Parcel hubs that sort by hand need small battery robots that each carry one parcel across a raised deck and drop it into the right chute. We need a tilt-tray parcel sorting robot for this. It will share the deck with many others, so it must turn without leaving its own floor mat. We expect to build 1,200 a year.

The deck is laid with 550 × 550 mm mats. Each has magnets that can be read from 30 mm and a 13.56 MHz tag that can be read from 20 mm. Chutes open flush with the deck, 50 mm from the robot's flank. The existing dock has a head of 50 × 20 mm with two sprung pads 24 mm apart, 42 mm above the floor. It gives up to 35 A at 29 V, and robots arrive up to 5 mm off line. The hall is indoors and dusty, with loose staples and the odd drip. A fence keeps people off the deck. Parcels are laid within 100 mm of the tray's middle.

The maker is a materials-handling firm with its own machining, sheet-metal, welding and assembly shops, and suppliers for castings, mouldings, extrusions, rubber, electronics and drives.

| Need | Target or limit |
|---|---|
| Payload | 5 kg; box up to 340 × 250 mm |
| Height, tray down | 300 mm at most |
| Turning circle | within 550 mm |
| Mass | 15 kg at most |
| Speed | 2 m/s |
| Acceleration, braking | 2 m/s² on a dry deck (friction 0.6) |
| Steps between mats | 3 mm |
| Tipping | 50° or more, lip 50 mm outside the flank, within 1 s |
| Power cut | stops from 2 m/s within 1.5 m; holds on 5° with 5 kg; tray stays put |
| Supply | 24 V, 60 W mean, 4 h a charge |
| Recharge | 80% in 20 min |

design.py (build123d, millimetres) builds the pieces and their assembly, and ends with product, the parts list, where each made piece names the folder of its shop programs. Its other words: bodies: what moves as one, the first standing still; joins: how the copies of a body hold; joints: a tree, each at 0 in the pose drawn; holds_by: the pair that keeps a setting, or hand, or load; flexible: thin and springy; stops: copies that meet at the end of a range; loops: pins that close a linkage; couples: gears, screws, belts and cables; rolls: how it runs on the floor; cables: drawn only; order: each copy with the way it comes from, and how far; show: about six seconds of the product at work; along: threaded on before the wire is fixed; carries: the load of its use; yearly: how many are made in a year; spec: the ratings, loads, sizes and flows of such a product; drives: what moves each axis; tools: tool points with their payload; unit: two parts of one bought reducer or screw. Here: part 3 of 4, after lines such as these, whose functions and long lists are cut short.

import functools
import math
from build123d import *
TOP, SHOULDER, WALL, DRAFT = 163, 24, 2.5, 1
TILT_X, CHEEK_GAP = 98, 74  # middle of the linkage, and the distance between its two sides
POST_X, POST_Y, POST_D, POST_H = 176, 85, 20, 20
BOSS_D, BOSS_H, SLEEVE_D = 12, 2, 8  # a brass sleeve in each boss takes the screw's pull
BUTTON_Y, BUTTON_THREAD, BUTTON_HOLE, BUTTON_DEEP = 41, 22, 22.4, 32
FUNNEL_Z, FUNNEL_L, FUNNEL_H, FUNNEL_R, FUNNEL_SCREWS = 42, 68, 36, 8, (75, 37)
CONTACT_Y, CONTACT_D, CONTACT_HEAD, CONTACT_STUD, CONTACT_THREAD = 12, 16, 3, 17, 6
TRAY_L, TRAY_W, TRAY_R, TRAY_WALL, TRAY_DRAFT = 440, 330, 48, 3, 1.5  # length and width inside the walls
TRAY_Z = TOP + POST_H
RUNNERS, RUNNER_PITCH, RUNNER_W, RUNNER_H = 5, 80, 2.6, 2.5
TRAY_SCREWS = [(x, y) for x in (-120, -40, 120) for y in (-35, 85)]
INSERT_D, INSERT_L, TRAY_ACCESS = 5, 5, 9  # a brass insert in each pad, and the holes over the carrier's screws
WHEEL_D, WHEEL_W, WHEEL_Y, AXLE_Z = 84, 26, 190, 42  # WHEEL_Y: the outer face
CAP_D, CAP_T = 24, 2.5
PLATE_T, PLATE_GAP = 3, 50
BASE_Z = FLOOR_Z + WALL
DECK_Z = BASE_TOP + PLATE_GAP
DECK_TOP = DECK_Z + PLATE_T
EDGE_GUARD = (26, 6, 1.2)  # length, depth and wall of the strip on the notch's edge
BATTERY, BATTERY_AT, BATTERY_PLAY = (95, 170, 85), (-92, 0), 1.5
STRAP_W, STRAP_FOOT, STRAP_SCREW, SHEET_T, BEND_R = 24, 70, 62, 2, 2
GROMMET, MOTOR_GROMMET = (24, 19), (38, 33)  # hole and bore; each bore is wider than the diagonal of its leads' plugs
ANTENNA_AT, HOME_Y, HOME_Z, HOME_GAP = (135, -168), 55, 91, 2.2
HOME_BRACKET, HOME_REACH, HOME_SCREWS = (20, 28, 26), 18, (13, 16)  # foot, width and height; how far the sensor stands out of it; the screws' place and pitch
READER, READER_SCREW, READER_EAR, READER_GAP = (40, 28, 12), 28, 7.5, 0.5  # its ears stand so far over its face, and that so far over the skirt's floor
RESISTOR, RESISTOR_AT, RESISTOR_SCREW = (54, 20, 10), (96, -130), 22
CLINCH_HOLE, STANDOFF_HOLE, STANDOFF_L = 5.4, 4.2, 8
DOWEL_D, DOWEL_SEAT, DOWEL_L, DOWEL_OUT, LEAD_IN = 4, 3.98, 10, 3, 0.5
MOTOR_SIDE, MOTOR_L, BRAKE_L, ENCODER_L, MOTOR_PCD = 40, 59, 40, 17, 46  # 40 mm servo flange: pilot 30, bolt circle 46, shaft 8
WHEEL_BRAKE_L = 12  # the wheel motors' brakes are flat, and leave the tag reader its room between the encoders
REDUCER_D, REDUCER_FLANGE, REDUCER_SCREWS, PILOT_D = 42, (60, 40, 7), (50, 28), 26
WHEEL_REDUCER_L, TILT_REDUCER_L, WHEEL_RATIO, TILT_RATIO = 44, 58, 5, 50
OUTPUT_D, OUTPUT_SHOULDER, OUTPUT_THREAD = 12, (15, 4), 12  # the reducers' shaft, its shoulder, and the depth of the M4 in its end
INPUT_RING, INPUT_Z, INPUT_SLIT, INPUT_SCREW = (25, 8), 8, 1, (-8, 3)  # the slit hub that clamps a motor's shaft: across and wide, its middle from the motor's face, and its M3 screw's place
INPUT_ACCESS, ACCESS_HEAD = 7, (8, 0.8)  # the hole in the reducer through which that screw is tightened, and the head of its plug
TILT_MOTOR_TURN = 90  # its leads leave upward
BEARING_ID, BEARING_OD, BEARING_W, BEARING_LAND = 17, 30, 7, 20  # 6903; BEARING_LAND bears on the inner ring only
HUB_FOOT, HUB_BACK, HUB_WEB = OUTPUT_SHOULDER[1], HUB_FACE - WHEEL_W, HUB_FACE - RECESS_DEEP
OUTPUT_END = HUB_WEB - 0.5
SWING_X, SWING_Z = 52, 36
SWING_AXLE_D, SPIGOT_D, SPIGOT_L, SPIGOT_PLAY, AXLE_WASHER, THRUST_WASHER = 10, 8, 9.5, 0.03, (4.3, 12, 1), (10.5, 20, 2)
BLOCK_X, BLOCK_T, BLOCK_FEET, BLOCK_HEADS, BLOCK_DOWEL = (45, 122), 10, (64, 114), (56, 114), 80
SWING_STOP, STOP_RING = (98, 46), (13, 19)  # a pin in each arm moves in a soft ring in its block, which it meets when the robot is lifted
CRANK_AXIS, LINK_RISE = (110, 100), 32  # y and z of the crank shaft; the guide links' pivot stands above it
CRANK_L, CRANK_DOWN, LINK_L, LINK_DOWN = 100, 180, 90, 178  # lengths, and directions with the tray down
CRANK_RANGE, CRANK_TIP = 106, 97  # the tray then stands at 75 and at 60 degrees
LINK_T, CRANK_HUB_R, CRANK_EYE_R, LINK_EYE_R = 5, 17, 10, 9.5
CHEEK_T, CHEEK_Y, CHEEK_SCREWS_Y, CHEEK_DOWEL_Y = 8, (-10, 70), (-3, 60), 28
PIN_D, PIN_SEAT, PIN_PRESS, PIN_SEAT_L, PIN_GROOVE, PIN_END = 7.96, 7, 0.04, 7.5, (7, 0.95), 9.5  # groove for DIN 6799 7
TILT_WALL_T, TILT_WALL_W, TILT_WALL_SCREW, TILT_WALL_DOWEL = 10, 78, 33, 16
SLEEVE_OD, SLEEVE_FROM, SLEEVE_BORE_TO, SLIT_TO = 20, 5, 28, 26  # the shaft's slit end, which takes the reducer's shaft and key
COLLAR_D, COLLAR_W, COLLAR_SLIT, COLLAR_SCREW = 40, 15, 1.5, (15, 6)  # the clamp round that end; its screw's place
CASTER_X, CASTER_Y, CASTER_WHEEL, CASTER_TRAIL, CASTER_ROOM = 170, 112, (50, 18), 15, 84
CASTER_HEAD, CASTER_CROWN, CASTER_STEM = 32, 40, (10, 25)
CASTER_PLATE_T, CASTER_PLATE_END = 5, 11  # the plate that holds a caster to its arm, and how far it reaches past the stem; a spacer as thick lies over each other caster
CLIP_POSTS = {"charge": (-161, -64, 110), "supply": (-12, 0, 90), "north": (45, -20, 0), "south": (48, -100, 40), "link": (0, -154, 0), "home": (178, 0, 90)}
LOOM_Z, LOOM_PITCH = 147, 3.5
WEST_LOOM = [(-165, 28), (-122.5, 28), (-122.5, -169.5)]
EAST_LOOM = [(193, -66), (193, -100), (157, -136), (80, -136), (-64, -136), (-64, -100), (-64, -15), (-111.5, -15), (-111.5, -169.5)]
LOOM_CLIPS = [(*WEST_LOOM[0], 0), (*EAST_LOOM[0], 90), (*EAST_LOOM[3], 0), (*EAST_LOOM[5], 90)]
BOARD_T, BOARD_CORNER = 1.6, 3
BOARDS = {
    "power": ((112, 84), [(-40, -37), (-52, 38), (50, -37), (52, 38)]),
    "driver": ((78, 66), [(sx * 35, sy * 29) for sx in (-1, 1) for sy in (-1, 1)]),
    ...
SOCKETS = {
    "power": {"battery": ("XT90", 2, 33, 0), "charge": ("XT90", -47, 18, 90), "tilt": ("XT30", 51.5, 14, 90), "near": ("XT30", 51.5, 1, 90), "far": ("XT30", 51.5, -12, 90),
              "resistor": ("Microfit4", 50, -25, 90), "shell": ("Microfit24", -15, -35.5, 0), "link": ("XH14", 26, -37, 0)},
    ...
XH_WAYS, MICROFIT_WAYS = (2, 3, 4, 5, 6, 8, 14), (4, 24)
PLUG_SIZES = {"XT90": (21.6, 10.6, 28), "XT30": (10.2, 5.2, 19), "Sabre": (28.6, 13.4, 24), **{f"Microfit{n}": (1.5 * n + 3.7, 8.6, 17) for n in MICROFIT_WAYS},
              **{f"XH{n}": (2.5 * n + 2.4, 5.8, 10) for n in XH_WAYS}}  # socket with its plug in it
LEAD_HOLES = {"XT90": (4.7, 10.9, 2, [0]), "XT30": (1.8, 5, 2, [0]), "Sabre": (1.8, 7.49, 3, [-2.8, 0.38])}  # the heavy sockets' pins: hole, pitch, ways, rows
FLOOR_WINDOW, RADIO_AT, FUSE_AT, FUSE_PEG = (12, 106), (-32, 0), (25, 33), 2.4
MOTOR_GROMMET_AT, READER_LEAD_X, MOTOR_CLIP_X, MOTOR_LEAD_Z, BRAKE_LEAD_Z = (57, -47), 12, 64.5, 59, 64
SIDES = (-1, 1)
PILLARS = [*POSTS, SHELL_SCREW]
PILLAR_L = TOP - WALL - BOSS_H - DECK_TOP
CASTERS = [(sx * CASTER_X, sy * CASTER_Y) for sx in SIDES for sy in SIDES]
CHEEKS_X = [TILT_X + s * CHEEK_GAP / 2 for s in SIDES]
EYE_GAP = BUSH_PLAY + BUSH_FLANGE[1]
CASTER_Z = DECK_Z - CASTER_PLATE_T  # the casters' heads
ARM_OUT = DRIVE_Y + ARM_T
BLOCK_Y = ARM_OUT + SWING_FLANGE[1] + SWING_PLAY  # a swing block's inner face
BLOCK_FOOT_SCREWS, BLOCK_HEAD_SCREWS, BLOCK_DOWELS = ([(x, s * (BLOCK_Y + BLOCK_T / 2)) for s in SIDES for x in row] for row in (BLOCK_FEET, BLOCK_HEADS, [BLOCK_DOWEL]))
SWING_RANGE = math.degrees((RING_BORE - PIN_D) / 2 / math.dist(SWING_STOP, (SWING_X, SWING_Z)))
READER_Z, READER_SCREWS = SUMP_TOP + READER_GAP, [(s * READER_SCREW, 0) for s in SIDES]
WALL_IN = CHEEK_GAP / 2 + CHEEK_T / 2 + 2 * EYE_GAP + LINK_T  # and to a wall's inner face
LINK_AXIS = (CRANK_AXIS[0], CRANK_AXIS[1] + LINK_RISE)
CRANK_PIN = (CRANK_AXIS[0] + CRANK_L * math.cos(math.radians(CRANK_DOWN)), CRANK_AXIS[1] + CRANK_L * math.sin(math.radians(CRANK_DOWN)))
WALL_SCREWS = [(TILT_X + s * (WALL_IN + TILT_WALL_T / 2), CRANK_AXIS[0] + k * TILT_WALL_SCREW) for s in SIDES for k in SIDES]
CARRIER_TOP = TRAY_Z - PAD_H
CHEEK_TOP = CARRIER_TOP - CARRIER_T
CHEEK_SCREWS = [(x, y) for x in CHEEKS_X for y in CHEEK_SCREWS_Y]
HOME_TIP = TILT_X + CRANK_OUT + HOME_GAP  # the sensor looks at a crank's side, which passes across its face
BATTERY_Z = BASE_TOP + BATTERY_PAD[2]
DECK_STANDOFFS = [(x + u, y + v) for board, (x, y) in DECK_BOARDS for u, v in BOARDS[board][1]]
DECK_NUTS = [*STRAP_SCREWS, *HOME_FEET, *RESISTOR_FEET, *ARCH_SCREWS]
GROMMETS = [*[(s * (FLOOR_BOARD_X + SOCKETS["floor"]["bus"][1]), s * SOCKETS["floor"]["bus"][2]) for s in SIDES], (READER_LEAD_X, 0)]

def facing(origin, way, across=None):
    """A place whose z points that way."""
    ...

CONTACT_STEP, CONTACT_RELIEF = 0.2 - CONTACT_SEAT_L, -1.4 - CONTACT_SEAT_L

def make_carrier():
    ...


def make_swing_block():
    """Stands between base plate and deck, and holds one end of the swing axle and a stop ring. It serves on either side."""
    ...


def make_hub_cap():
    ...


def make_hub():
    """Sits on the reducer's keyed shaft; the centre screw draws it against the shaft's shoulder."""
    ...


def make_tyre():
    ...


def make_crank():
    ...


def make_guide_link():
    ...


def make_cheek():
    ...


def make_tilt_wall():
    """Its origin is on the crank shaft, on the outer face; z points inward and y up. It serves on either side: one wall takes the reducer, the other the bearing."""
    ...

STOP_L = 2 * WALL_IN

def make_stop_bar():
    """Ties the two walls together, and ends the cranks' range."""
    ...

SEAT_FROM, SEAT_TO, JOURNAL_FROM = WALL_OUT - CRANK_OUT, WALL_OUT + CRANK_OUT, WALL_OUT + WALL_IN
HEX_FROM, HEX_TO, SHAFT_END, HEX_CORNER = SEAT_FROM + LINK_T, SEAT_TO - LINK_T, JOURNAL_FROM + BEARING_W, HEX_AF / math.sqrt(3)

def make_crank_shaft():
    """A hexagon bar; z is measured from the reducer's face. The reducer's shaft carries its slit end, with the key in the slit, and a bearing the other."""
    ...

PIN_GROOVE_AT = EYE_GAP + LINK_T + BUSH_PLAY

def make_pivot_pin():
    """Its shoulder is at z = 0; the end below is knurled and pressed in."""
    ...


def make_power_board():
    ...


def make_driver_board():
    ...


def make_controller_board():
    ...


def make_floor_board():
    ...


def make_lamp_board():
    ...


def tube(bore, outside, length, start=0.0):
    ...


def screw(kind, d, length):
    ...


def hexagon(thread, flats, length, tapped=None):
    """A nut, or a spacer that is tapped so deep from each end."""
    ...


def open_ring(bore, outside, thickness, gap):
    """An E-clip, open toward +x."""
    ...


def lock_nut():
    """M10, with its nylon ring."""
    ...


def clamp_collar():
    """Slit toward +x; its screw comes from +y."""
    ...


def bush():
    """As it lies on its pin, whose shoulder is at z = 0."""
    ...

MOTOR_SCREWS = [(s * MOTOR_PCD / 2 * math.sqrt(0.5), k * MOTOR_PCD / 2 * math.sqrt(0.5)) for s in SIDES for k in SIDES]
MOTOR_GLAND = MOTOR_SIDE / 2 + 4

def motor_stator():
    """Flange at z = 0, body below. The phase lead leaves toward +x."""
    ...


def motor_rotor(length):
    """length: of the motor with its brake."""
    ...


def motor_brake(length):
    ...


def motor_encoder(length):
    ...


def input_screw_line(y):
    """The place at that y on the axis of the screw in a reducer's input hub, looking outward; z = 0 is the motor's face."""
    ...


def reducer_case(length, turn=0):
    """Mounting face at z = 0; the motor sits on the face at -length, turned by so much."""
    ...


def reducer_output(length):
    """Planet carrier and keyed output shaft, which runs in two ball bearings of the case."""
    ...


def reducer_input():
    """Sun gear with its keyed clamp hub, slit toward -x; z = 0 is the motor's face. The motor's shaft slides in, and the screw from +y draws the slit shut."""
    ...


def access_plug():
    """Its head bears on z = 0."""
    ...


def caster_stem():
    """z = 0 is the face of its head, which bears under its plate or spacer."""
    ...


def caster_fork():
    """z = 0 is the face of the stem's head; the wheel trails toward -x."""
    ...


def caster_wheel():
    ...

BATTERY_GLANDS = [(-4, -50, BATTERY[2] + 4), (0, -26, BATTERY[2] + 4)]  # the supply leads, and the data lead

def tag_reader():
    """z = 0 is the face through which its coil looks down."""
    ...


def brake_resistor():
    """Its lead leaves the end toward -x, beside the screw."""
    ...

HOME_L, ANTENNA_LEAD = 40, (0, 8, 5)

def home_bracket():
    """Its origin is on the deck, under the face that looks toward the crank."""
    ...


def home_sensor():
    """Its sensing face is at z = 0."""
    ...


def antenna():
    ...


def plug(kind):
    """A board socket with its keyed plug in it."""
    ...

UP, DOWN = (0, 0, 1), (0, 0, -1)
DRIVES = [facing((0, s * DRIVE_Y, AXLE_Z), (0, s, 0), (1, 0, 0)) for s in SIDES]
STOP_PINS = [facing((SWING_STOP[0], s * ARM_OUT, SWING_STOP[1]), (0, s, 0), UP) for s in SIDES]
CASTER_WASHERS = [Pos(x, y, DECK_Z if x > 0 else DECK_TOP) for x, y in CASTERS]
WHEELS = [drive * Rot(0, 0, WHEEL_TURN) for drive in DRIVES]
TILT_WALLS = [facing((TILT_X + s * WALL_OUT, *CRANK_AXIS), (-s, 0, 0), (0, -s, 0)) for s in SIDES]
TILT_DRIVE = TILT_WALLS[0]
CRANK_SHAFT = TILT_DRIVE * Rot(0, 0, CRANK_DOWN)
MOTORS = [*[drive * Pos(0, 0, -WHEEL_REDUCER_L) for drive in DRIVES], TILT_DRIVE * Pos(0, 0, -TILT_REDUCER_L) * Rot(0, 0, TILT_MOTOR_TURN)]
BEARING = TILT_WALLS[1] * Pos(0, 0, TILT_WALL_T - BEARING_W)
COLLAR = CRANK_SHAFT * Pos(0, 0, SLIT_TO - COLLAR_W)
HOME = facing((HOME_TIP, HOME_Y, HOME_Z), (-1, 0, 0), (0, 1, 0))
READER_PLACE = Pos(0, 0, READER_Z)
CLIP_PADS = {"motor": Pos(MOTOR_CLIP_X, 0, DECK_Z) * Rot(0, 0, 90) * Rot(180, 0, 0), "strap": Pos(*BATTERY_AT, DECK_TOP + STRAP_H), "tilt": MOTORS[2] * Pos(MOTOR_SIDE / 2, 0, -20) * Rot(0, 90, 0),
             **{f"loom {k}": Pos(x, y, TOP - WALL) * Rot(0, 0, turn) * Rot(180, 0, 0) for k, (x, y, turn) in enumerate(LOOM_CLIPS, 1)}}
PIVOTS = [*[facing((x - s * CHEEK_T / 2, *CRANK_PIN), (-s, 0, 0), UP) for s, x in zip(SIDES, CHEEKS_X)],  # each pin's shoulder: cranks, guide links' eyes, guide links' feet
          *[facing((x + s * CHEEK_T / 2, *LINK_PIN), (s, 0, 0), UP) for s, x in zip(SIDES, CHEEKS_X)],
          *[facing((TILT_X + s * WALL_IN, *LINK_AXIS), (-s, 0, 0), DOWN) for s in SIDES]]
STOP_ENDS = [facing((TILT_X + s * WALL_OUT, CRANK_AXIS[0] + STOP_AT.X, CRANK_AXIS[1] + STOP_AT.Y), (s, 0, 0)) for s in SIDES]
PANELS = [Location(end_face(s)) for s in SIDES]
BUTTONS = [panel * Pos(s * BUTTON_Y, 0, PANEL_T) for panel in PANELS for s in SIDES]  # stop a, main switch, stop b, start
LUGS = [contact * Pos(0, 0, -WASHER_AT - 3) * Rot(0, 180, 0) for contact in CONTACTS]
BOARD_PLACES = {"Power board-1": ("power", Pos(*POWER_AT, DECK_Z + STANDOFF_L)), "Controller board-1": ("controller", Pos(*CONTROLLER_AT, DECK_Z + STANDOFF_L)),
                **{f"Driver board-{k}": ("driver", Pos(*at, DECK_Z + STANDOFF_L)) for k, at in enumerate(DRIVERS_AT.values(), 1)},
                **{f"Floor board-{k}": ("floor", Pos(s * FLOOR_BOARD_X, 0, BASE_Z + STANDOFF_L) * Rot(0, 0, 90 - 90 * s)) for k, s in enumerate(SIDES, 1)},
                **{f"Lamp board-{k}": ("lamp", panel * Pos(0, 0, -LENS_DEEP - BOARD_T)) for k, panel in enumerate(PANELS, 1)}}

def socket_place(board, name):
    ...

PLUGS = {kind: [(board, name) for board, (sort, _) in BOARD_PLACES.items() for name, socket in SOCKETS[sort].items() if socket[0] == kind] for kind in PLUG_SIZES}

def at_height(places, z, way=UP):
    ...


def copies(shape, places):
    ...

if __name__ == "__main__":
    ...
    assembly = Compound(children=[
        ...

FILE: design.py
        *copies(make_swing_block(), [Location(Plane.XZ.offset(-s * (BLOCK_Y + BLOCK_T / 2) - BLOCK_T / 2)) for s in SIDES]),  # Swing block
        *copies(screw("ISO7380", 5, 16), at_height(BLOCK_FOOT_SCREWS, BASE_Z, DOWN) + at_height(BLOCK_HEAD_SCREWS, DECK_TOP)),  # Block screw
        *copies(make_hub(), WHEELS),  # Hub
        *copies(make_tyre(), WHEELS),  # Tyre
        *copies(make_hub_cap(), [wheel * Pos(0, 0, HUB_WEB) for wheel in WHEELS]),  # Hub cap
        *copies(screw("ISO7380", 4, 12), [wheel * Pos(0, 0, HUB_WEB + CAP_T) for wheel in WHEELS]),  # Hub screw
        *copies(reducer_case(WHEEL_REDUCER_L), DRIVES),  # Wheel reducer case
        *copies(reducer_output(WHEEL_REDUCER_L), WHEELS),  # Wheel reducer carrier
        *copies(reducer_input(), MOTORS[:2]),  # Wheel reducer sun
        TILT_DRIVE * reducer_case(TILT_REDUCER_L, TILT_MOTOR_TURN),  # Tilt reducer case-1
        CRANK_SHAFT * reducer_output(TILT_REDUCER_L),  # Tilt reducer carrier-1
        MOTORS[2] * reducer_input(),  # Tilt reducer sun-1
        *copies(screw("ISO4762", 3, 10), [motor * input_screw_line(INPUT_SCREW[1]) for motor in MOTORS]),  # Input screw
        *copies(access_plug(), [motor * input_screw_line(REDUCER_D / 2) for motor in MOTORS]),  # Access plug
        *copies(screw("ISO4762", 4, 16), [drive * place * Pos(0, 0, -REDUCER_FLANGE[2]) * Rot(180, 0, 0) for drive in (*DRIVES, TILT_DRIVE) for place in GridLocations(*REDUCER_SCREWS, 2, 2)]),  # Reducer screw
        *copies(motor_stator(), MOTORS[:2]),  # Motor stator
        *copies(motor_rotor(MOTOR_L + WHEEL_BRAKE_L), MOTORS[:2]),  # Motor rotor
        *copies(motor_brake(WHEEL_BRAKE_L), MOTORS[:2]),  # Motor brake
        *copies(motor_encoder(MOTOR_L + WHEEL_BRAKE_L), MOTORS[:2]),  # Motor encoder
        MOTORS[2] * motor_stator(),  # Tilt stator-1
        MOTORS[2] * motor_rotor(MOTOR_L + BRAKE_L),  # Tilt rotor-1
        MOTORS[2] * motor_brake(BRAKE_L),  # Tilt brake-1
        MOTORS[2] * motor_encoder(MOTOR_L + BRAKE_L),  # Tilt encoder-1
        *copies(screw("ISO4762", 4, 12), [motor * Pos(x, y, -5) * Rot(180, 0, 0) for motor in MOTORS for x, y in MOTOR_SCREWS]),  # Motor screw

        *copies(make_tilt_wall(), TILT_WALLS),  # Tilt wall
        *copies(screw("ISO7380", 5, 12), at_height(WALL_SCREWS, DECK_Z, DOWN)),  # Wall screw
        STOP_ENDS[0] * Pos(0, 0, -TILT_WALL_T - STOP_L) * make_stop_bar(),  # Stop bar-1
        *copies(screw("ISO7380", 5, 16), STOP_ENDS),  # Stop screw
        CRANK_SHAFT * make_crank_shaft(),  # Crank shaft-1
        *copies(make_crank(), [CRANK_SHAFT * Pos(0, 0, z) for z in (SEAT_FROM, HEX_TO)]),  # Crank
        COLLAR * clamp_collar(),  # Clamp collar-1
        COLLAR * facing((*COLLAR_SCREW, COLLAR_W / 2), (0, 1, 0)) * screw("ISO4762", 6, 16),  # Collar screw-1
        BEARING * tube(BEARING_ID, 21.2, BEARING_W),  # Bearing inner ring-1
        BEARING * tube(21.7, BEARING_OD, BEARING_W),  # Bearing outer ring-1
        *copies(make_guide_link(), [Plane.YZ.offset(TILT_X + s * (WALL_IN - EYE_GAP - LINK_T / 2) - LINK_T / 2) * Pos(*LINK_AXIS) * Rot(0, 0, LINK_DOWN) for s in SIDES]),  # Guide link
        *copies(make_cheek(), [Location(Plane.YZ.offset(x - CHEEK_T / 2)) for x in CHEEKS_X]),  # Cheek
        *copies(make_pivot_pin(), PIVOTS + STOP_PINS),  # Pivot pin
        *copies(bush(), PIVOTS),  # Pivot bush
        *copies(open_ring(PIN_GROOVE[0], 14, 0.9, 6.1), [pivot * Pos(0, 0, PIN_GROOVE_AT + 0.02) for pivot in PIVOTS]),  # Pivot clip
        Pos(0, 0, CHEEK_TOP) * make_carrier(),  # Carrier-1
        *copies(screw("ISO7380", 4, 12), at_height(CHEEK_SCREWS, CARRIER_TOP)),  # Carrier screw
        *copies(tube(4, INSERT_D, INSERT_L, -INSERT_L), at_height(TRAY_SCREWS, CARRIER_TOP, DOWN)),  # Tray insert
        *copies(screw("ISO7380", 4, 10), at_height(TRAY_SCREWS, CHEEK_TOP, DOWN)),  # Tray screw

        *copies(caster_stem(), at_height(CASTERS, CASTER_Z)),  # Caster stem
        *copies(caster_fork(), at_height(CASTERS, CASTER_Z)),  # Caster fork
        *copies(caster_wheel(), [facing((x - CASTER_TRAIL, y, CASTER_WHEEL[0] / 2), (0, 1, 0)) for x, y in CASTERS]),  # Caster wheel
        *copies(tube(10.5, CASTER_HEAD, CASTER_PLATE_T), at_height(CASTERS[:2], CASTER_Z)),  # Caster spacer
        *copies(tube(10.5, 20, 2), CASTER_WASHERS),  # Caster washer
        *copies(lock_nut(), [place * Pos(0, 0, 2) for place in CASTER_WASHERS]),  # Caster nut

        BOARD_PLACES["Power board-1"][1] * make_power_board(),  # Power board-1
        BOARD_PLACES["Controller board-1"][1] * make_controller_board(),  # Controller board-1
        *copies(make_driver_board(), [place for sort, place in BOARD_PLACES.values() if sort == "driver"]),  # Driver board
        *copies(make_floor_board(), [place for sort, place in BOARD_PLACES.values() if sort == "floor"]),  # Floor board
        *copies(make_lamp_board(), [place for sort, place in BOARD_PLACES.values() if sort == "lamp"]),  # Lamp board
        *copies(plug("XT90"), [socket_place(*socket) for socket in PLUGS["XT90"]]),  # XT90 plug
        *copies(plug("XT30"), [socket_place(*socket) for socket in PLUGS["XT30"]]),  # XT30 plug
        *copies(plug("Sabre"), [socket_place(*socket) for socket in PLUGS["Sabre"]]),  # Sabre plug
        *copies(plug("Microfit4"), [socket_place(*socket) for socket in PLUGS["Microfit4"]]),  # Microfit4 plug
        *copies(plug("Microfit24"), [socket_place(*socket) for socket in PLUGS["Microfit24"]]),  # Microfit24 plug
        *copies(plug("XH2"), [socket_place(*socket) for socket in PLUGS["XH2"]]),  # XH2 plug
        *copies(plug("XH3"), [socket_place(*socket) for socket in PLUGS["XH3"]]),  # XH3 plug
        *copies(plug("XH4"), [socket_place(*socket) for socket in PLUGS["XH4"]]),  # XH4 plug
        *copies(plug("XH5"), [socket_place(*socket) for socket in PLUGS["XH5"]]),  # XH5 plug
        *copies(plug("XH6"), [socket_place(*socket) for socket in PLUGS["XH6"]]),  # XH6 plug
        *copies(plug("XH8"), [socket_place(*socket) for socket in PLUGS["XH8"]]),  # XH8 plug
        *copies(plug("XH14"), [socket_place(*socket) for socket in PLUGS["XH14"]]),  # XH14 plug
        READER_PLACE * tag_reader(),  # Tag reader-1
        *copies(screw("TAPPING", 2.9, 9.5), at_height(READER_SCREWS, READER_Z + READER_EAR + BOARD_T)),  # Reader screw
        Pos(*RESISTOR_AT, DECK_TOP) * brake_resistor(),  # Brake resistor-1
        HOME * home_sensor(),  # Home sensor-1
        Pos(HOME_TIP + HOME_REACH, HOME_Y, DECK_TOP) * home_bracket(),  # Sensor bracket-1
        *copies(hexagon(8, 13, 4), [HOME * Pos(0, 0, -HOME_REACH - z) for z in (0, SHEET_T + 4)]),  # Sensor nut
        Pos(*ANTENNA_AT, DECK_TOP) * antenna(),  # Antenna-1
        Pos(*ANTENNA_AT, DECK_Z - 3) * hexagon(6, 10, 3),  # Antenna nut-1
    ])


# ================================================================ The product
def named(piece, *numbers):
    return [f"{piece}-{k}" for k in numbers]


def span(piece, first, last):
    return named(piece, *range(first, last + 1))


def made(folder, material, finish):
    return {"folder": folder, "material": material, "finish": finish}


def bought(name, finish, material, grams, *threads, **more):
    return {"bought": name, "finish": finish, "material": material, "grams": grams, **({"threads": list(threads)} if threads else {}), **more}


def thread(male, d, pitch, z0, z1, at=(0, 0)):
    return {"male": male, "d": d, "pitch": pitch, "from": [*at, z0], "to": [*at, z1]}


def put(what, way, travel=30):
    return {"put": [what] if isinstance(what, str) else what, "from": list(way), "travel": travel}


def group(name, *steps):
    return {"group": name, "steps": list(steps)}


def point(place, x=0.0, y=0.0, z=0.0):
    return (place * Pos(x, y, z)).position


def way_of(place, x=0.0, y=0.0, z=1.0):
    return tuple(point(place, x, y, z) - place.position)


def plug_copy(board, name):
    kind = SOCKETS[BOARD_PLACES[board][0]][name][0]
    return f"{kind} plug-{PLUGS[kind].index((board, name)) + 1}"


def plug_end(board, name):
    """Where the lead leaves that plug."""
    return point(socket_place(board, name), z=PLUG_SIZES[SOCKETS[BOARD_PLACES[board][0]][name][0]][2])


def lead(d, finish, *corners, on="frame"):
    """A cable along straight runs, with an easy bend at each corner. on: the body with which its first two points move."""
    corners = [Vector(corner) for corner in corners]
    ways = [(b - a).normalized() for a, b in zip(corners, corners[1:])]
    points = [(corners[0], ways[0])]
    for corner, come, go in zip(corners[1:], ways, ways[1:]):
        back = 4.2 * d * math.tan(math.radians(come.get_angle(go)) / 2)
        points += [(corner - come * back, come), (corner + go * back, go)]
    points.append((corners[-1], ways[-1]))
    points = [p for k, p in enumerate(points) if k == 0 or (p[0] - points[k - 1][0]).length > 0.01]
    return {"d": d, "finish": finish, "through": [[on if k < 2 else "frame", [round(v, 2) for v in at], [round(v, 4) for v in way]] for k, (at, way) in enumerate(points)]}


def down_to(board, name, height, aside=(0, 0, 0)):
    """The last two corners of a lead that drops onto a plug from that height."""
    end = plug_end(board, name) + aside
    return (end.X, end.Y, height), end


def up_from(board, name, height, aside=(0, 0, 0)):
    return down_to(board, name, height, aside)[::-1]


def clipped(name, height, aside=0.0):
    """The place in a clip post's loop where a lead passes."""
    x, y, turn = CLIP_POSTS[name]
    return point(Pos(x, y) * Rot(0, 0, turn), 0, aside, height)


def motor_lead(k, behind, x, y, height, level=MOTOR_LEAD_Z):
    """From the gland that lies so far behind a wheel motor's stator, up through the grommet at x and y (None: in line with the gland).
    The far motor's leads first rise over the swing tube and run at that level through a clip under the deck."""
    gland = point(MOTORS[k], MOTOR_GLAND, 0, -MOTOR_L - behind)
    y = gland.Y if y is None else y
    if k == 0:
        return gland, (x, y, gland.Z), (x, y, height)
    return gland, gland + (9, 0, 0), (x, gland.Y - 18, level), (x, y, level), (x, y, height)


def tilt_lead(behind, height):
    """From the gland that lies so far behind the tilt motor's stator."""
    gland = point(MOTORS[2], MOTOR_GLAND, 0, -MOTOR_L - behind)
    return gland, (gland.X, gland.Y, height)


def loom(run, lane):
    """One of three leads that lie side by side along a run under the shell's ceiling, and drop into the shell's plug."""
    corners = [Vector(x, y, LOOM_Z) for x, y in run]
    lefts = [(b - a).normalized().rotate(Axis.Z, 90) for a, b in zip(corners, corners[1:])]
    corners = [corner + (a + b) * (lane * LOOM_PITCH / (1 + a.dot(b))) for corner, a, b in zip(corners, [lefts[0], *lefts], [*lefts, lefts[-1]])]
    return *corners, (corners[-1].X, corners[-1].Y, plug_end(POWER, "shell").Z)


def rising(start, knee):
    return start, knee, (knee.X, knee.Y, LOOM_Z)


def panel_lead(k, reach):
    """From the back of a button straight into the body, and up to the loom."""
    return rising(point(BUTTONS[k], z=-BUTTON_DEEP), point(BUTTONS[k], z=-BUTTON_DEEP - reach))


def lamp_lead(board, reach):
    return rising(plug_end(board, "feed"), point(socket_place(board, "feed"), z=PLUG_SIZES["XH4"][2] + reach))


def charge_lead(k, height):
    """From a ring terminal straight up through the deck's notch."""
    return point(LUGS[k], 0, 16, 3.5), point(LUGS[k], 0, height - FUNNEL_Z, 3.5)


POWER, CONTROLLER, NEAR, FAR, TILT = "Power board-1", "Controller board-1", *span("Driver board", 1, 3)
BATTERY_END, DATA_END = (Vector(*BATTERY_AT, BATTERY_Z) + gland for gland in BATTERY_GLANDS)
READER_END = point(READER_PLACE, READER_LEAD_X, 0, READER[2])
RESISTOR_END = Vector(RESISTOR_AT[0] - RESISTOR_SCREW + 5, RESISTOR_AT[1] + 7, DECK_TOP + 6.5)
ANTENNA_END = Vector(*ANTENNA_AT, DECK_TOP) + ANTENNA_LEAD
RADIO_END = point(BOARD_PLACES[CONTROLLER][1], RADIO_AT[0] + 6, RADIO_AT[1] + 6.5, BOARD_T + 3.2)  # the radio module's U.FL socket
TILT_CLIP = CLIP_PADS["tilt"].position
RED, BLACK, ORANGE, GREY = (f"{colour} rubber" for colour in ("red", "black", "orange", "grey"))
XT90_PIN = LEAD_HOLES["XT90"][1] / 2
MOTOR = "brushless servo motor 40 mm, 24 V 100 W, 0.32 N m rated and 0.95 peak at 3000 rpm, 1024-line encoder that gives the rotor's sector at power-up"
WHEEL_MOTOR = f"{MOTOR}, with flat spring-applied brake 0.2 N m, 24 V 6 W"
TILT_MOTOR = f"{MOTOR}, with spring-applied brake 0.5 N m, 24 V 6 W"
WHEEL_REDUCER = f"planetary gearbox 42 mm, {WHEEL_RATIO}:1, keyed {OUTPUT_D} mm shaft in two ball bearings, 700 N radial"
TILT_REDUCER = f"two-stage planetary gearbox 42 mm, {TILT_RATIO}:1, 15 N m rated and 30 peak, keyed {OUTPUT_D} mm shaft in two ball bearings, 700 N radial"
CASTER = "swivel caster for guided vehicles, 50 mm polyurethane wheel on ball bearings, ball-race swivel, M10 x 25 stem, 50 kg, 3 m/s"
REST_POST = f"hollow rubber buffer {POST_D} x {POST_H}, bonded to a steel foot for M6"
ADAPTER_THREADS = lambda length: [thread(False, 4, 0.7, -length, 10 - length, at) for at in MOTOR_SCREWS]
BUTTON_THREADS = thread(True, BUTTON_THREAD, 1, 0, -18)
WHEEL_NAMES, ARM_NAMES, CASTER_NUMBERS = ("near wheel", "far wheel"), ("near arm", "far arm"), (1, 2, 3, 4)
SWING_NAMES, CASTER_BEARERS = ("near suspension", "far suspension"), ("frame", "frame", *ARM_NAMES)
OUTPUT_THREADS = thread(False, 4, 0.7, OUTPUT_END, OUTPUT_END - OUTPUT_THREAD)
INPUT_THREADS = {"male": False, "d": 3, "pitch": 0.5, "from": [INPUT_SCREW[0], -INPUT_SLIT / 2, INPUT_Z], "to": [INPUT_SCREW[0], -9, INPUT_Z]}
ALL_GROMMETS, ALL_POSTS = span("Grommet", 1, len(GROMMETS)) + ["Motor grommet-1"], span("Clip post", 1, len(CLIP_POSTS))
TILT_MOTOR_PARTS = [f"Tilt {part}-1" for part in ("stator", "rotor", "brake", "encoder")]
X, Y = (1, 0, 0), (0, 1, 0)
BACK = lambda way: tuple(-v for v in way)


def board_steps(board):
    sort, place = BOARD_PLACES[board]
    way = way_of(place, z=-1 if sort == "lamp" else 1)
    return group(board, {"put": [board]}, put([plug_copy(board, name) for name in SOCKETS[sort]], way))


def gearmotor_steps(k, kind, number, out, motor):
    """A reducer onto its wall or arm, then its motor. The input hub is clamped once the motor is screwed down, so that it puts no end load on the bearings."""
    side = way_of(MOTORS[k - 1], 0, 1, 0)
    return [put([f"{kind} reducer {part}-{number}" for part in ("case", "carrier", "sun")], BACK(out), 40), put(span("Reducer screw", 4 * k - 3, 4 * k), BACK(out), 140),
            put(motor, BACK(out), 40), put(span("Motor screw", 4 * k - 3, 4 * k), BACK(out), 120), put(f"Input screw-{k}", side, 40), put(f"Access plug-{k}", side)]


def drive_steps(k):
    """One arm with its tube, gearmotor, wheel and caster, and the block beside it."""
    out = way_of(DRIVES[k - 1])
    return [group(f"wheel {k}", {"put": [f"Hub-{k}"]}, {"put": [f"Tyre-{k}"], "in_place": "poured"}),  # injected round the hub
            group(f"drive {k}", {"put": [f"Swing arm-{k}"]}, put(f"Swing tube-{k}", BACK(out)), put(f"Swing bush-{2 * k - 1}", out), put(f"Swing bush-{2 * k}", BACK(out)), put(f"Pivot pin-{6 + k}", out),
                  put(named("Dowel", 7 + 2 * k, 8 + 2 * k), UP), *gearmotor_steps(k, "Wheel", k, out, [f"Motor {part}-{k}" for part in ("stator", "rotor", "brake", "encoder")]),
                  put(f"@wheel {k}", out), put(f"Hub cap-{k}", out), put(f"Hub screw-{k}", out),
                  put(f"Caster plate-{k}", UP), put(f"Plate screw-{k}", UP), put(caster(2 + k), DOWN, 40), put(f"Caster washer-{2 + k}", UP), put(f"Caster nut-{2 + k}", UP)),
            group(f"block {k}", {"put": [f"Swing block-{k}"]}, put(f"Stop ring-{k}", out), put(f"Dowel-{k}", DOWN))]


def linkage_steps(k):
    """One side of the linkage: its wall, guide link and cheek."""
    out = (SIDES[k - 1], 0, 0)
    return [group(f"wall {k}", {"put": [f"Tilt wall-{k}"]}, put(f"Pivot pin-{4 + k}", BACK(out)), put(named("Dowel", 1 + 2 * k, 2 + 2 * k), DOWN),
                  *([put(["Bearing inner ring-1", "Bearing outer ring-1"], BACK(out))] if k == 2 else [])),
            group(f"link {k}", {"put": [f"Guide link-{k}"]}, put(f"Pivot bush-{2 + k}", BACK(out)), put(f"Pivot bush-{4 + k}", out)),
            group(f"cheek {k}", {"put": [f"Cheek-{k}"]}, put(f"Pivot pin-{k}", BACK(out)), put(f"Pivot pin-{2 + k}", out), put(f"Dowel-{6 + k}", UP))]


def caster(k):
    return [f"Caster {part}-{k}" for part in ("stem", "fork", "wheel")]


def panel_steps(k):
    inward = way_of(PANELS[k - 1], z=-1)
    return [board_steps(f"Lamp board-{k}"),
            group(f"panel {k}", {"put": [f"End panel-{k}"]}, put(f"Lens-{k}", inward), put(f"@Lamp board-{k}", inward), put(span("Lamp screw", 2 * k - 1, 2 * k), inward))]


product = {
    "name": "Tilt-tray parcel sorting robot",
    "yearly": 1200,
    "pieces": {
        "Shell": made("shell", "PC-ABS", "#eeeef3 plastic"),
        "Skirt": made("skirt", "ABS", "black plastic"),
        "Tray": made("tray", "ABS", "#eeeef3 plastic"),
        "End panel": made("end_panel", "PC-ABS", "#eeeef3 plastic"),
        "Lens": made("lens", "PC", "#5fe8a8 plastic"),
        "Funnel": made("funnel", "PBT-GF30 V0", "black plastic"),
        "Contact": {**made("contact", "brass C360", "#2e2e32 silver"), "threads": [thread(True, CONTACT_THREAD, 1, -CONTACT_STUD, CONTACT_RELIEF)]},  # silver plate, which tarnishes dark
        "Base plate": made("base_plate", "aluminium 5052-H32", "black anodised aluminium"),
        "Battery plate": made("battery_plate", "aluminium 5052-H32", "black anodised aluminium"),
        "Gutter": made("gutter", "PC", "clear"),
        "Wheel arch": made("wheel_arch", "ABS", "black plastic"),
        "Deck": made("deck", "aluminium 5052-H32", "aluminium"),
        "Battery strap": made("battery_strap", "aluminium 5052-H32", "aluminium"),
        "Battery pad": made("battery_pad", "rubber EPDM", "black rubber"),
        "Battery cushion": made("battery_cushion", "foam", "black foam"),
        "Swing arm": made("swing_arm", "aluminium 6061-T6", "black anodised aluminium"),

        "Swing tube": made("swing_tube", "aluminium 6061-T6", "aluminium"),
        "Swing axle": made("swing_axle", "stainless steel 303", "stainless steel"),
        "Swing block": made("swing_block", "aluminium 6061-T6", "black anodised aluminium"),
        "Caster plate": made("caster_plate", "structural steel S355", "zinc steel"),
        "Hub": made("hub", "aluminium 6061-T6", "aluminium"),
        "Tyre": made("tyre", "TPU", "#e0764a plastic"),
        "Hub cap": made("hub_cap", "aluminium 6061-T6", "aluminium"),
        "Tilt wall": made("tilt_wall", "aluminium 6061-T6", "aluminium"),
        "Crank shaft": made("crank_shaft", "structural steel S355", "zinc steel"),
        "Stop bar": made("stop_bar", "steel C45", "blackened steel"),
        "Crank": made("crank", "structural steel S355", "zinc steel"),
        "Guide link": made("guide_link", "structural steel S355", "zinc steel"),
        "Cheek": made("cheek", "aluminium 6061-T6", "black anodised aluminium"),
        "Pivot pin": made("pivot_pin", "stainless steel 303", "stainless steel"),
        "Carrier": made("carrier", "aluminium 6061-T6", "aluminium"),
        **{f"{name.capitalize()} board": made(f"{name}_board", "FR4", "green") for name in BOARDS},

        "Motor stator": bought(WHEEL_MOTOR, "black paint", "aluminium", 320),
        "Motor rotor": bought(WHEEL_MOTOR, "steel", "steel", 105),
        "Motor brake": bought(WHEEL_MOTOR, "black paint", "steel", 70),
        "Motor encoder": bought(WHEEL_MOTOR, "dark grey plastic", "PBT", 30),
        "Tilt stator": bought(TILT_MOTOR, "black paint", "aluminium", 320),
        "Tilt rotor": bought(TILT_MOTOR, "steel", "steel", 114),
        "Tilt brake": bought(TILT_MOTOR, "black paint", "steel", 225),
        "Tilt encoder": bought(TILT_MOTOR, "dark grey plastic", "PBT", 30),
        "Wheel reducer case": bought(WHEEL_REDUCER, "aluminium", "aluminium", 170, *ADAPTER_THREADS(WHEEL_REDUCER_L)),
        "Wheel reducer carrier": bought(WHEEL_REDUCER, "steel", "steel", 115, OUTPUT_THREADS),
        "Wheel reducer sun": bought(WHEEL_REDUCER, "steel", "steel", 35, INPUT_THREADS),
        "Tilt reducer case": bought(TILT_REDUCER, "aluminium", "aluminium", 230, *ADAPTER_THREADS(TILT_REDUCER_L)),
        "Tilt reducer carrier": bought(TILT_REDUCER, "steel", "steel", 185, OUTPUT_THREADS),
        "Tilt reducer sun": bought(TILT_REDUCER, "steel", "steel", 35, INPUT_THREADS),
        "Access plug": bought(f"push-in dust plug for a hole of {INPUT_ACCESS}", "black plastic", "TPE", 0.2),
        "Bearing inner ring": {"bought": "BEARING 6903"},
        "Bearing outer ring": {"bought": "BEARING 6903"},
        "Clamp collar": bought(f"one-piece clamp collar {SLEEVE_OD} x {COLLAR_D} x {COLLAR_W} for an M6 screw", "blackened steel", "steel", 98,
                               {"male": False, "d": 6, "pitch": 1, "from": [COLLAR_SCREW[0], -COLLAR_SLIT / 2, COLLAR_W / 2], "to": [COLLAR_SCREW[0], -13, COLLAR_W / 2]}),
        "Pivot bush": bought("flanged polymer plain bearing 8 x 10 x 6", "dark grey plastic", "PA6-GF30", 0.4),
        "Swing bush": bought("flanged polymer plain bearing 10 x 12 x 10", "dark grey plastic", "PA6-GF30", 0.7),
        "Stop ring": bought("polyurethane bush {} x {} x {}, 90 Shore A".format(*STOP_RING, BLOCK_T), "#e0764a plastic", "TPU", 1.7),
        "Thrust washer": {"bought": "ISO7089 M10"},
        "Axle washer": bought("wide washer ISO 7093 M4, {} x {} x {}".format(*AXLE_WASHER), "zinc steel", "steel", 0.8),
        "Blanking plug": bought(f"flush sealing plug for a hole of {TRAY_ACCESS}", "#eeeef3 plastic", "TPE", 0.2),
        "Pivot clip": {"bought": "DIN6799 7", "flexible": True},
        "Caster stem": bought(CASTER, "zinc steel", "steel", 45, thread(True, CASTER_STEM[0], 1.5, 0, CASTER_STEM[1])),
        "Caster fork": bought(CASTER, "black paint", "steel", 65),
        "Caster wheel": bought(CASTER, "black plastic", "polyurethane", 45),
        "Caster washer": {"bought": "ISO7089 M10"},
        "Caster nut": {"bought": "ISO7040 M10"},
        "Caster spacer": bought(f"spacer washer 10.5 x {CASTER_HEAD} x {CASTER_PLATE_T}", "aluminium", "aluminium", 10),
        "Rest post": bought(REST_POST, "black rubber", "rubber", 4.5),
        "Post foot": bought(REST_POST, "blackened steel", "steel", 4.4),
        "Tray insert": {"bought": f"INSERT M4x{INSERT_L}"},
        "Clip post": bought("push-mount wire saddle on a stand-off, with a tie, for a hole of 4.8", "white plastic", "PA6", 1.5, flexible=True),
        "Clip pad": bought("self-adhesive wire saddle, with a tie", "white plastic", "PA6", 0.9),
        "Shell sleeve": bought(f"knurled compression limiter for M6, {SLEEVE_D} x {WALL + BOSS_H}", "brass", "brass", 0.8),
        "Pillar": bought(f"hexagon spacer M6 x {PILLAR_L:.0f}, tapped both ends", "aluminium", "aluminium", 18, thread(False, 6, 1, 0, 16), thread(False, 6, 1, PILLAR_L, PILLAR_L - 16)),
        "Deck spacer": bought(f"hexagon spacer M4 x {PLATE_GAP}, tapped both ends", "zinc steel", "steel", 14, thread(False, 4, 0.7, 0, 12), thread(False, 4, 0.7, PLATE_GAP, PLATE_GAP - 12)),
        "Grommet": bought("rubber grommet for a hole of {}, bore {}".format(*GROMMET), "black rubber", "rubber", 2.2),
        "Motor grommet": bought("rubber grommet for a hole of {}, bore {}".format(*MOTOR_GROMMET), "black rubber", "rubber", 3.6),
        "Edge guard": bought(f"clip-on edge guard for 3 mm sheet, cut to {EDGE_GUARD[0]}", "black plastic", "PVC", 1),
        "Battery": bought("lithium iron phosphate battery pack 24 V 10 Ah of power cells, 20 mOhm, 40 A charge and discharge, with 50 A fuse, protection board, thermistor and isolated CAN lead",
                          "#2a5fb0 plastic", "ABS", 2300),
        "Brake resistor": bought("aluminium-housed brake resistor 6.8 ohm 30 W, with a thermal switch that opens at 90 C and a four-core lead of 0.5 mm2", "aluminium", "aluminium", 26),
        "Tag reader": bought("RFID floor tag reader 13.56 MHz, ferrite-backed coil, 5 V 0.1 A, CAN", "black plastic", "ABS", 25),
        "Stop button": bought("domed stainless stop button 22 mm, latching, two normally closed contacts with positive opening, 24 V 3 A", "stainless steel", "stainless steel", 32, BUTTON_THREADS),
        "Start button": bought("domed stainless push button 22 mm, changeover contact, 24 V 3 A", "stainless steel", "stainless steel", 32, BUTTON_THREADS),
        "Main switch": bought("round rocker switch 22 mm, 24 V 10 A", "black plastic", "PA6", 10, BUTTON_THREADS),
        "Button nut": bought("panel nut M22 x 1", "stainless steel", "stainless steel", 4, thread(False, BUTTON_THREAD, 1, 0, 3)),
        "Ring terminal": bought("ring terminal M6 for 6 mm2", "tin", "copper", 3),
        "Home sensor": bought("inductive proximity sensor M8 x 1, 4 mm range, 5 to 30 V, NPN open collector", "nickel", "brass", 12, thread(True, 8, 1, -2, 4 - HOME_L)),
        "Sensor nut": {"bought": "ISO4035 M8x1"},
        "Sensor bracket": bought("angle bracket for M8 sensors", "stainless steel", "stainless steel", 17),
        "Antenna": bought("stub antenna 2.4 GHz, M6 stud, with U.FL lead", "black plastic", "ABS", 12, thread(True, 6, 1, 0, -9)),
        "Antenna nut": {"bought": "ISO4035 M6"},
        "XT90 plug": bought("XT90 board socket with plug, 45 A continuous", "yellow plastic", "PA6", 15),
        "XT30 plug": bought("XT30 board socket with plug, 15 A continuous and 30 peak", "yellow plastic", "PA6", 2),
        "Sabre plug": bought("Molex Sabre 3-way board socket with plug, 18 A", "black plastic", "PA6", 8),
        **{f"Microfit{n} plug": bought(f"Molex Micro-Fit {n}-way board socket with latching plug, 5 A", "black plastic", "PA6", 0.3 * n) for n in MICROFIT_WAYS},
        **{f"XH{n} plug": bought(f"JST XH {n}-way board socket with plug, 3 A", "white plastic", "PA6", 0.2 * n) for n in XH_WAYS},
        "Clinch nut": {"bought": "CLINCH M4"},
        "Standoff": {"bought": f"STANDOFF M3x{STANDOFF_L}"},
        "Dowel": {"bought": f"ISO2338 {DOWEL_D}x{DOWEL_L}"},
        "Contact nut": {"bought": "ISO4035 M6", "finish": "brass", "material": "brass"},
        "Contact washer": {"bought": "ISO7089 M6"},
        "Shell washer": bought("wide washer ISO 7093 M6, 6.4 x 18 x 1.6", "zinc steel", "steel", 2.8),
        "Funnel screw": {"bought": "TAPPING 2.9x9.5", "finish": "zinc steel"},
        "Gutter screw": {"bought": "TAPPING 2.9x9.5"},
        "Reader screw": {"bought": "TAPPING 2.9x9.5"},
        "Lamp screw": {"bought": "TAPPING 2.2x6.5"},
        # These screws go in with a locking patch on their threads
        **{f"{name} screw": {"bought": size} for name, size in {
            "Shell": "ISO7380 M6x16", "Pillar": "ISO7380 M6x16", "Skirt": "ISO7380 M4x8", "Spacer": "ISO7380 M4x10", "Deck": "ISO7380 M4x8", "Carrier": "ISO7380 M4x12", "Hub": "ISO7380 M4x12",
            "Block": "ISO7380 M5x16", "Wall": "ISO7380 M5x12", "Stop": "ISO7380 M5x16", "Axle": "ISO7380 M4x10", "Plate": "ISO4762 M5x16", "Collar": "ISO4762 M6x16", "Reducer": "ISO4762 M4x16",
            "Motor": "ISO4762 M4x12", "Input": "ISO4762 M3x10", "Tray": "ISO7380 M4x10", "Board": "ISO7045 M3x6"}.items()},
    },
    "bodies": {
        "frame": ["Base plate-1"],
        **{name: [*[f"{piece}-{k}" for piece in ("Swing arm", "Swing tube", "Caster plate", "Plate screw", "Wheel reducer case", "Access plug", "Motor stator", "Motor brake", "Motor encoder")],
                  *[f"Caster {part}-{2 + k}" for part in ("stem", "washer", "nut")], f"Pivot pin-{6 + k}", *named("Dowel", 7 + 2 * k, 8 + 2 * k), *span("Swing bush", 2 * k - 1, 2 * k),
                  *span("Reducer screw", 4 * k - 3, 4 * k), *span("Motor screw", 4 * k - 3, 4 * k)] for k, name in enumerate(ARM_NAMES, 1)},
        **{name: [f"{piece}-{k}" for piece in ("Hub", "Tyre", "Hub cap", "Hub screw", "Wheel reducer carrier")] for k, name in enumerate(WHEEL_NAMES, 1)},
        **{f"{name} rotor": [f"Motor rotor-{k}", f"Wheel reducer sun-{k}", f"Input screw-{k}"] for k, name in enumerate(WHEEL_NAMES, 1)},
        "tilt rotor": ["Tilt rotor-1", "Tilt reducer sun-1", "Input screw-3"],
        "cranks": ["Crank shaft-1", "Tilt reducer carrier-1", "Clamp collar-1", "Collar screw-1", "Bearing inner ring-1", *span("Crank", 1, 2), *span("Pivot bush", 1, 2)],
        **{f"guide link {k}": [f"Guide link-{k}", *named("Pivot bush", 2 + k, 4 + k)] for k in (1, 2)},
        "tray": ["Tray-1", "Carrier-1", *span("Cheek", 1, 2), *span("Dowel", 7, 8), *span("Pivot pin", 1, 4), *span("Pivot clip", 1, 4), *span("Carrier screw", 1, 4),
                 *span("Tray insert", 1, 6), *span("Tray screw", 1, 6), *span("Blanking plug", 1, 4)],
        **{f"caster fork {k}": [f"Caster fork-{k}"] for k in CASTER_NUMBERS},
        **{f"caster wheel {k}": [f"Caster wheel-{k}"] for k in CASTER_NUMBERS},
    },
    "joins": [
        *[[f"Tyre-{k}", f"Hub-{k}", "overmould"] for k in (1, 2)],
        *[[crank, "Crank shaft-1", "weld"] for crank in span("Crank", 1, 2)],  # a 4 mm MAG fillet all round, on the inner side
        ["Clamp collar-1", "Crank shaft-1", "clamp"], ["Crank shaft-1", "Tilt reducer carrier-1", "clamp"],
        ["Bearing inner ring-1", "Crank shaft-1", "press"], ["Bearing outer ring-1", "Tilt wall-2", "press"],
        *[[sun, rotor, "clamp"] for rotor, sun in zip([*span("Motor rotor", 1, 2), "Tilt rotor-1"], [*span("Wheel reducer sun", 1, 2), "Tilt reducer sun-1"])],
        *[[f"Access plug-{k}", case, "press"] for k, case in enumerate([*span("Wheel reducer case", 1, 2), "Tilt reducer case-1"], 1)],
        *[[f"Pivot pin-{k}", seat, "press"] for k, seat in enumerate([*named("Cheek", 1, 2, 1, 2), *span("Tilt wall", 1, 2), *span("Swing arm", 1, 2)], 1)],
        *[[f"Pivot bush-{k}", eye, "press"] for k, eye in enumerate([*span("Crank", 1, 2), *named("Guide link", 1, 2, 1, 2)], 1)],
        *[[f"Swing bush-{k}", eye, "press"] for k, eye in enumerate(named("Swing tube", 1, 1, 2, 2), 1)],
        *[[f"{inner}-{k}", f"{outer}-{k}", "press"] for inner, outer in (("Swing tube", "Swing arm"), ("Stop ring", "Swing block")) for k in (1, 2)],
        *[[blank, "Tray-1", "snap"] for blank in span("Blanking plug", 1, 4)],
        *[[f"Pivot clip-{k}", f"Pivot pin-{k}", "snap"] for k in range(1, 7)],
        *[[f"Dowel-{k}", seat, "press"] for k, seat in enumerate([*span("Swing block", 1, 2), *named("Tilt wall", 1, 1, 2, 2), *span("Cheek", 1, 2), *named("Swing arm", 1, 1, 2, 2)], 1)],
        *[[f"Clinch nut-{k}", sheet, "press"] for k, sheet in enumerate(4 * ["Base plate-1"] + 4 * ["Battery plate-1"] + len(DECK_NUTS) * ["Deck-1"], 1)],
        *[[f"Standoff-{k}", sheet, "press"] for k, sheet in enumerate(2 * ["Battery plate-1"] + 2 * ["Base plate-1"] + len(DECK_STANDOFFS) * ["Deck-1"], 1)],
        *[[insert, "Tray-1", "press"] for insert in span("Tray insert", 1, 6)],  # set in hot
        *[[f"Clip pad-{k}", face, "glue"] for k, face in enumerate(["Deck-1", "Battery strap-1", "Tilt stator-1", *len(LOOM_CLIPS) * ["Shell-1"]], 1)],
        *[[contact, "Funnel-1", "press"] for contact in span("Contact", 1, 2)],
        *[[sleeve, "Shell-1", "press"] for sleeve in span("Shell sleeve", 1, len(PILLARS))],
        *[[copy, "Deck-1", "snap"] for copy in ALL_GROMMETS + ALL_POSTS],
        ["Edge guard-1", "Deck-1", "clamp"],
        *[[pad, "Battery-1", "glue"] for pad in (*span("Battery pad", 1, 2), "Battery cushion-1")],
        *[[plug_copy(board, name), board, "solder"] for sockets in PLUGS.values() for board, name in sockets],
    ],
    "joints": [
        *[{"name": name, "type": "hinge", "on": "frame", "moves": arm, "at": [SWING_X, s * ARM_OUT / 2, SWING_Z], "axis": Y, "range": [-SWING_RANGE, SWING_RANGE], "holds_by": "load"}
          for s, name, arm in zip(SIDES, SWING_NAMES, ARM_NAMES)],  # each arm is a balance, which the floor sets
        *[{"name": name, "type": "hinge", "on": arm, "moves": name, "at": [0, s * (WHEEL_Y - WHEEL_W / 2), AXLE_Z], "axis": Y} for s, name, arm in zip(SIDES, WHEEL_NAMES, ARM_NAMES)],
        *[{"name": f"{name} rotor", "type": "hinge", "on": arm, "moves": f"{name} rotor", "at": motor.position, "axis": Y} for name, arm, motor in zip(WHEEL_NAMES, ARM_NAMES, MOTORS)],
        {"name": "tilt", "type": "hinge", "on": "frame", "moves": "cranks", "at": [TILT_X, *CRANK_AXIS], "axis": BACK(X), "range": [0, CRANK_RANGE]},
        {"name": "tilt rotor", "type": "hinge", "on": "frame", "moves": "tilt rotor", "at": MOTORS[2].position, "axis": BACK(X)},
        {"name": "tray pivot", "type": "hinge", "on": "cranks", "moves": "tray", "at": [TILT_X, *CRANK_PIN], "axis": BACK(X)},
        *[{"name": f"guide link {k}", "type": "hinge", "on": "frame", "moves": f"guide link {k}", "at": PIVOTS[3 + k].position, "axis": BACK(X)} for k in (1, 2)],
        *[{"name": f"caster swivel {k}", "type": "hinge", "on": CASTER_BEARERS[k - 1], "moves": f"caster fork {k}", "at": [x, y, CASTER_Z - 7.5], "axis": UP} for k, (x, y) in enumerate(CASTERS, 1)],
        *[{"name": f"caster wheel {k}", "type": "hinge", "on": f"caster fork {k}", "moves": f"caster wheel {k}", "at": [x - CASTER_TRAIL, y, CASTER_WHEEL[0] / 2], "axis": Y} for k, (x, y) in enumerate(CASTERS, 1)],
    ],
    "loops": [{"between": [f"guide link {k}", "tray"], "at": PIVOTS[1 + k].position, "axis": X} for k in (1, 2)],
    "couples": [
        *[{"follows": f"{name} rotor", "drive": name, "ratio": WHEEL_RATIO, "between": [f"Wheel reducer sun-{k}", f"Wheel reducer carrier-{k}"], "unit": True} for k, name in enumerate(WHEEL_NAMES, 1)],
        {"follows": "tilt rotor", "drive": "tilt", "ratio": TILT_RATIO, "between": ["Tilt reducer sun-1", "Tilt reducer carrier-1"], "unit": True},
    ],
    "stops": [{"joint": "tilt", "at": 0, "between": ["Tray-1", "Rest post-1"]}, {"joint": "tilt", "at": CRANK_RANGE, "between": ["Crank-1", "Stop bar-1"]},
              *[{"joint": name, "at": s * SWING_RANGE, "between": [f"Pivot pin-{6 + k}", f"Stop ring-{k}"]} for k, name in enumerate(SWING_NAMES, 1) for s in SIDES]],
    # Wheels: 0.32 and 0.95 N m x 5 x 0.95, 3000 rpm / 5, which is 2.6 m/s. Their brakes hold the robot without power.
    # Tilt: 0.32 N m x 50 x 0.9; its driver measures the phase currents and trips at 10.5 A, which is 28 N m. The brake holds 0.5 x 50 = 25 N m.
    "drives": [*[{"joint": name, "by": [f"Motor stator-{k}", f"Motor rotor-{k}"], "rated": 1.5, "peak": 4.5, "speed": 3600, "brake": True} for k, name in enumerate(WHEEL_NAMES, 1)],
               {"joint": "tilt", "by": ["Tilt stator-1", "Tilt rotor-1"], "rated": 14.4, "peak": 28, "speed": 360, "brake": True}],
    "tools": [{"on": "Tray-1", "at": [0, 0, TRAY_Z + TRAY_WALL + RUNNER_H], "payload_kg": 5}],
    "carries": [{"on": ["Tray-1"], "newtons": 49}],
    "rolls": {"along": X, "wheels": [*[[name, f"Tyre-{k}"] for k, name in enumerate(WHEEL_NAMES, 1)], *[[f"caster wheel {k}", f"Caster wheel-{k}"] for k in CASTER_NUMBERS]]},
    # Rails
    #   Battery, 24 V 10 Ah, 40 A, fused at 50 A in the pack: XT90 to the power board.
    #   Charge, 29 V 35 A, which gives 8.7 Ah in 15 minutes: the two contacts, XT90 and an ideal diode. It needs no help from the controller, so the dock
    #     wakes a flat pack, and the contacts are dead off the dock. The pack reports charge and temperature, by which the dock's current is set over the radio.
    #   Drive, 24 V, 11 A rated and 32 A for under a second: behind a 30 A fuse and the drive relay, precharged through 100 ohm; a 15 A fuse and an XT30 lead of 1.5 mm2
    #     to each driver (5.5 A rated, 16 A peak). The tray tips only while the wheels stand or roll steadily.
    #     Above 31 V a chopper puts the braking current into the brake resistor, 4.6 A behind a 5 A fuse. The resistor's thermal switch lies in stop channel A.
    #   Control, 24 V 1.5 A: behind a 2.5 A fuse and the main switch; feeds the 5 V 2 A converter, both stop channels and each driver's logic and encoder, which go on counting in a stop.
    #   Armed, 24 V 0.3 A: the end of stop channel A. It feeds the precharge and the drive relay, and doesn't leave the power board.
    #   Run, 24 V 0.9 A: the end of stop channel B. It feeds each bridge's gate drivers, each driver's brake relay and each motor's brake, and no live pin lies beside it.
    #   Logic, 5 V 1 A: by the link cable to the controller, tag reader and home sensor, and by the shell's plug to the lamps.
    # Stop
    #   Each stop button has a contact in both channels. Each channel has a force-guided relay that holds itself, and only the start button sets them, and only if both have fallen back.
    #   Behind each relay a switch stays shut as long as the controller's program sends pulses. So a stop button, the main switch, a dead pack or a silent controller drops both.
    #   Without Armed the drive relay opens, and without Run the bridges turn off, each of which cuts the drives by itself;
    #   the brake relays fall back and short the windings through 1 ohm, and the springs close all three motors' brakes. The robot stops as fast as the floor grips, and wheels and tray stay held.
    # Loads and inputs
    #   Near, far and tilt motor: driver boards 1, 2 and 3, each by a phase lead and a shielded encoder lead; each motor's brake by a lead to its encoder's plug, which has the driver's brake output.
    #   Each driver's bus lead from the controller brings CAN, Control and Run. There is no fan.
    #   Floor boards (SPI), tag reader and pack (CAN), home sensor and antenna: one lead each to the controller.
    #   Buttons, main switch and lamp boards: two looms under the shell's ceiling, which end in one plug on the power board.
    #     Their slack lies over the battery, away from the linkage, and lets the shell be lifted 140 mm and unplugged.
    # Long leads are tied in the clips that they pass. Each lead of several cores is drawn as one cable
    "cables": [
        *[lead(5, finish, BATTERY_END + (x, 0, 0), (BATTERY_END.X + x, BATTERY_END.Y, 134), *down_to(POWER, "battery", 134, (x, 0, 0))) for finish, x in ((RED, XT90_PIN), (BLACK, -XT90_PIN))],
        lead(5, RED, *charge_lead(0, 132), clipped("charge", 132, -4.5), *down_to(POWER, "charge", 132, (0, XT90_PIN, 0))),
        lead(5, BLACK, *charge_lead(1, 131), clipped("charge", 131, 4.5), *down_to(POWER, "charge", 131, (0, -XT90_PIN, 0))),
        lead(4.5, RED, *up_from(POWER, "tilt", 122), (-24, -56, 128), clipped("supply", 130), *down_to(TILT, "supply", 124)),
        lead(4.5, RED, *up_from(POWER, "near", 134), *down_to(NEAR, "supply", 134)),
        lead(4.5, RED, *up_from(POWER, "far", 119), (-35, -124.5, 119), *down_to(FAR, "supply", 119)),
        lead(4, RED, RESISTOR_END, RESISTOR_END - (22, 0, 0), (40, -152, 116), clipped("link", 116, 2), *down_to(POWER, "resistor", 116)),
        lead(5, ORANGE, *motor_lead(0, -3, 50, None, 127), *down_to(NEAR, "motor", 127), on="near arm"),
        lead(5, ORANGE, *motor_lead(1, -3, 68, -54, 134), *down_to(FAR, "motor", 134), on="far arm"),
        lead(5, ORANGE, *tilt_lead(-3, 146), *down_to(TILT, "motor", 146)),
        lead(4, GREY, *motor_lead(0, WHEEL_BRAKE_L + 3, 50, -36, 109), *down_to(NEAR, "encoder", 109, (-3, 0, 0)), on="near arm"),
        lead(4, GREY, *motor_lead(1, WHEEL_BRAKE_L + 3, 61, -57, 122), clipped("south", 122), *down_to(FAR, "encoder", 122, (-3, 0, 0)), on="far arm"),
        lead(3, GREY, *motor_lead(0, WHEEL_BRAKE_L / 2, 46, None, 103), *down_to(NEAR, "encoder", 103, (8, 0, 0)), on="near arm"),
        lead(3, GREY, *motor_lead(1, WHEEL_BRAKE_L / 2, MOTOR_CLIP_X, -44, 116, BRAKE_LEAD_Z), (52, -58, 116), clipped("south", 116), *down_to(FAR, "encoder", 116, (8, 0, 0)), on="far arm"),
        lead(4, GREY, *tilt_lead(BRAKE_L + 3, 146), (-76, 122, 138.5), TILT_CLIP + (0, 0, 8), TILT_CLIP + (45, 0, 8), *down_to(TILT, "encoder", 127, (-3, 0, 0))),
        lead(3, GREY, *tilt_lead(BRAKE_L / 2, 140), (-70, 116, 140), TILT_CLIP + (0, 0, 13), TILT_CLIP + (50, 0, 13), *down_to(TILT, "encoder", 134, (8, 0, 0))),
        lead(3, BLACK, *up_from(CONTROLLER, "near", 104), *down_to(NEAR, "bus", 104)),
        lead(3, BLACK, *up_from(CONTROLLER, "far", 110), clipped("south", 110, -5), *down_to(FAR, "bus", 110)),
        lead(3, BLACK, *up_from(CONTROLLER, "tilt", 114), clipped("north", 118, 6), *down_to(TILT, "bus", 118)),
        lead(5, BLACK, *up_from(CONTROLLER, "link", 128), clipped("south", 130, -4), clipped("link", 128, -4), *down_to(POWER, "link", 128)),
        lead(3, RED, *panel_lead(0, 14), *loom(WEST_LOOM, 1)),
        lead(3, BLACK, *lamp_lead("Lamp board-1", 14), (-202, WEST_LOOM[0][1], LOOM_Z), *loom(WEST_LOOM, 0)),
        lead(3, BLACK, *panel_lead(1, 14), (-190, WEST_LOOM[0][1] - LOOM_PITCH, LOOM_Z), *loom(WEST_LOOM, -1)),
        lead(3, RED, *panel_lead(2, 15), *loom(EAST_LOOM, -1)),
        lead(3, BLACK, *lamp_lead("Lamp board-2", 14), *loom(EAST_LOOM, 1)),
        lead(3, BLACK, *panel_lead(3, 14), *loom(EAST_LOOM, 0)),
        lead(3.5, GREY, *up_from("Floor board-1", "bus", 123), point(CLIP_PADS["strap"], z=9), (-20, -8, 120), clipped("north", 124), *down_to(CONTROLLER, "floor a", 124)),
        lead(3.5, GREY, *up_from("Floor board-2", "bus", 106), *down_to(CONTROLLER, "floor b", 106)),
        lead(3, GREY, DATA_END, (DATA_END.X, DATA_END.Y, 126), (-20, -13, 116), clipped("north", 116, -5), *down_to(CONTROLLER, "pack", 116)),
        lead(3, GREY, READER_END, (READER_END.X, READER_END.Y, 110), clipped("north", 110), (80, -34, 110), *down_to(CONTROLLER, "reader", 110)),
        lead(3, GREY, point(HOME, z=-HOME_L), point(HOME, z=-HOME_L - 16), clipped("home", 112), *down_to(CONTROLLER, "home", 112)),
        lead(1.4, BLACK, ANTENNA_END, ANTENNA_END + (0, 36, 0), (122, -98, 98), (RADIO_END.X, RADIO_END.Y, 96), RADIO_END),
    ],
    "order": [
        *drive_steps(1), *drive_steps(2), *linkage_steps(1), *linkage_steps(2), *panel_steps(1), *panel_steps(2),
        *[board_steps(board) for board, (sort, _) in BOARD_PLACES.items() if sort != "lamp"],
        group("drive frame", {"put": ["Swing axle-1"]}, put("Thrust washer-1", Y, 180), *[step for k, s in enumerate(SIDES, 1) for step in (
            put(f"@drive {k}", (0, s, 0), 180), put(f"@block {k}", (0, s, 0)), put(f"Axle washer-{k}", (0, s, 0)), put(f"Axle screw-{k}", (0, s, 0)))]),
        group("crank frame", {"put": ["Crank shaft-1"]}, put("Crank-1", BACK(X), 40), put("Crank-2", X, 40)),
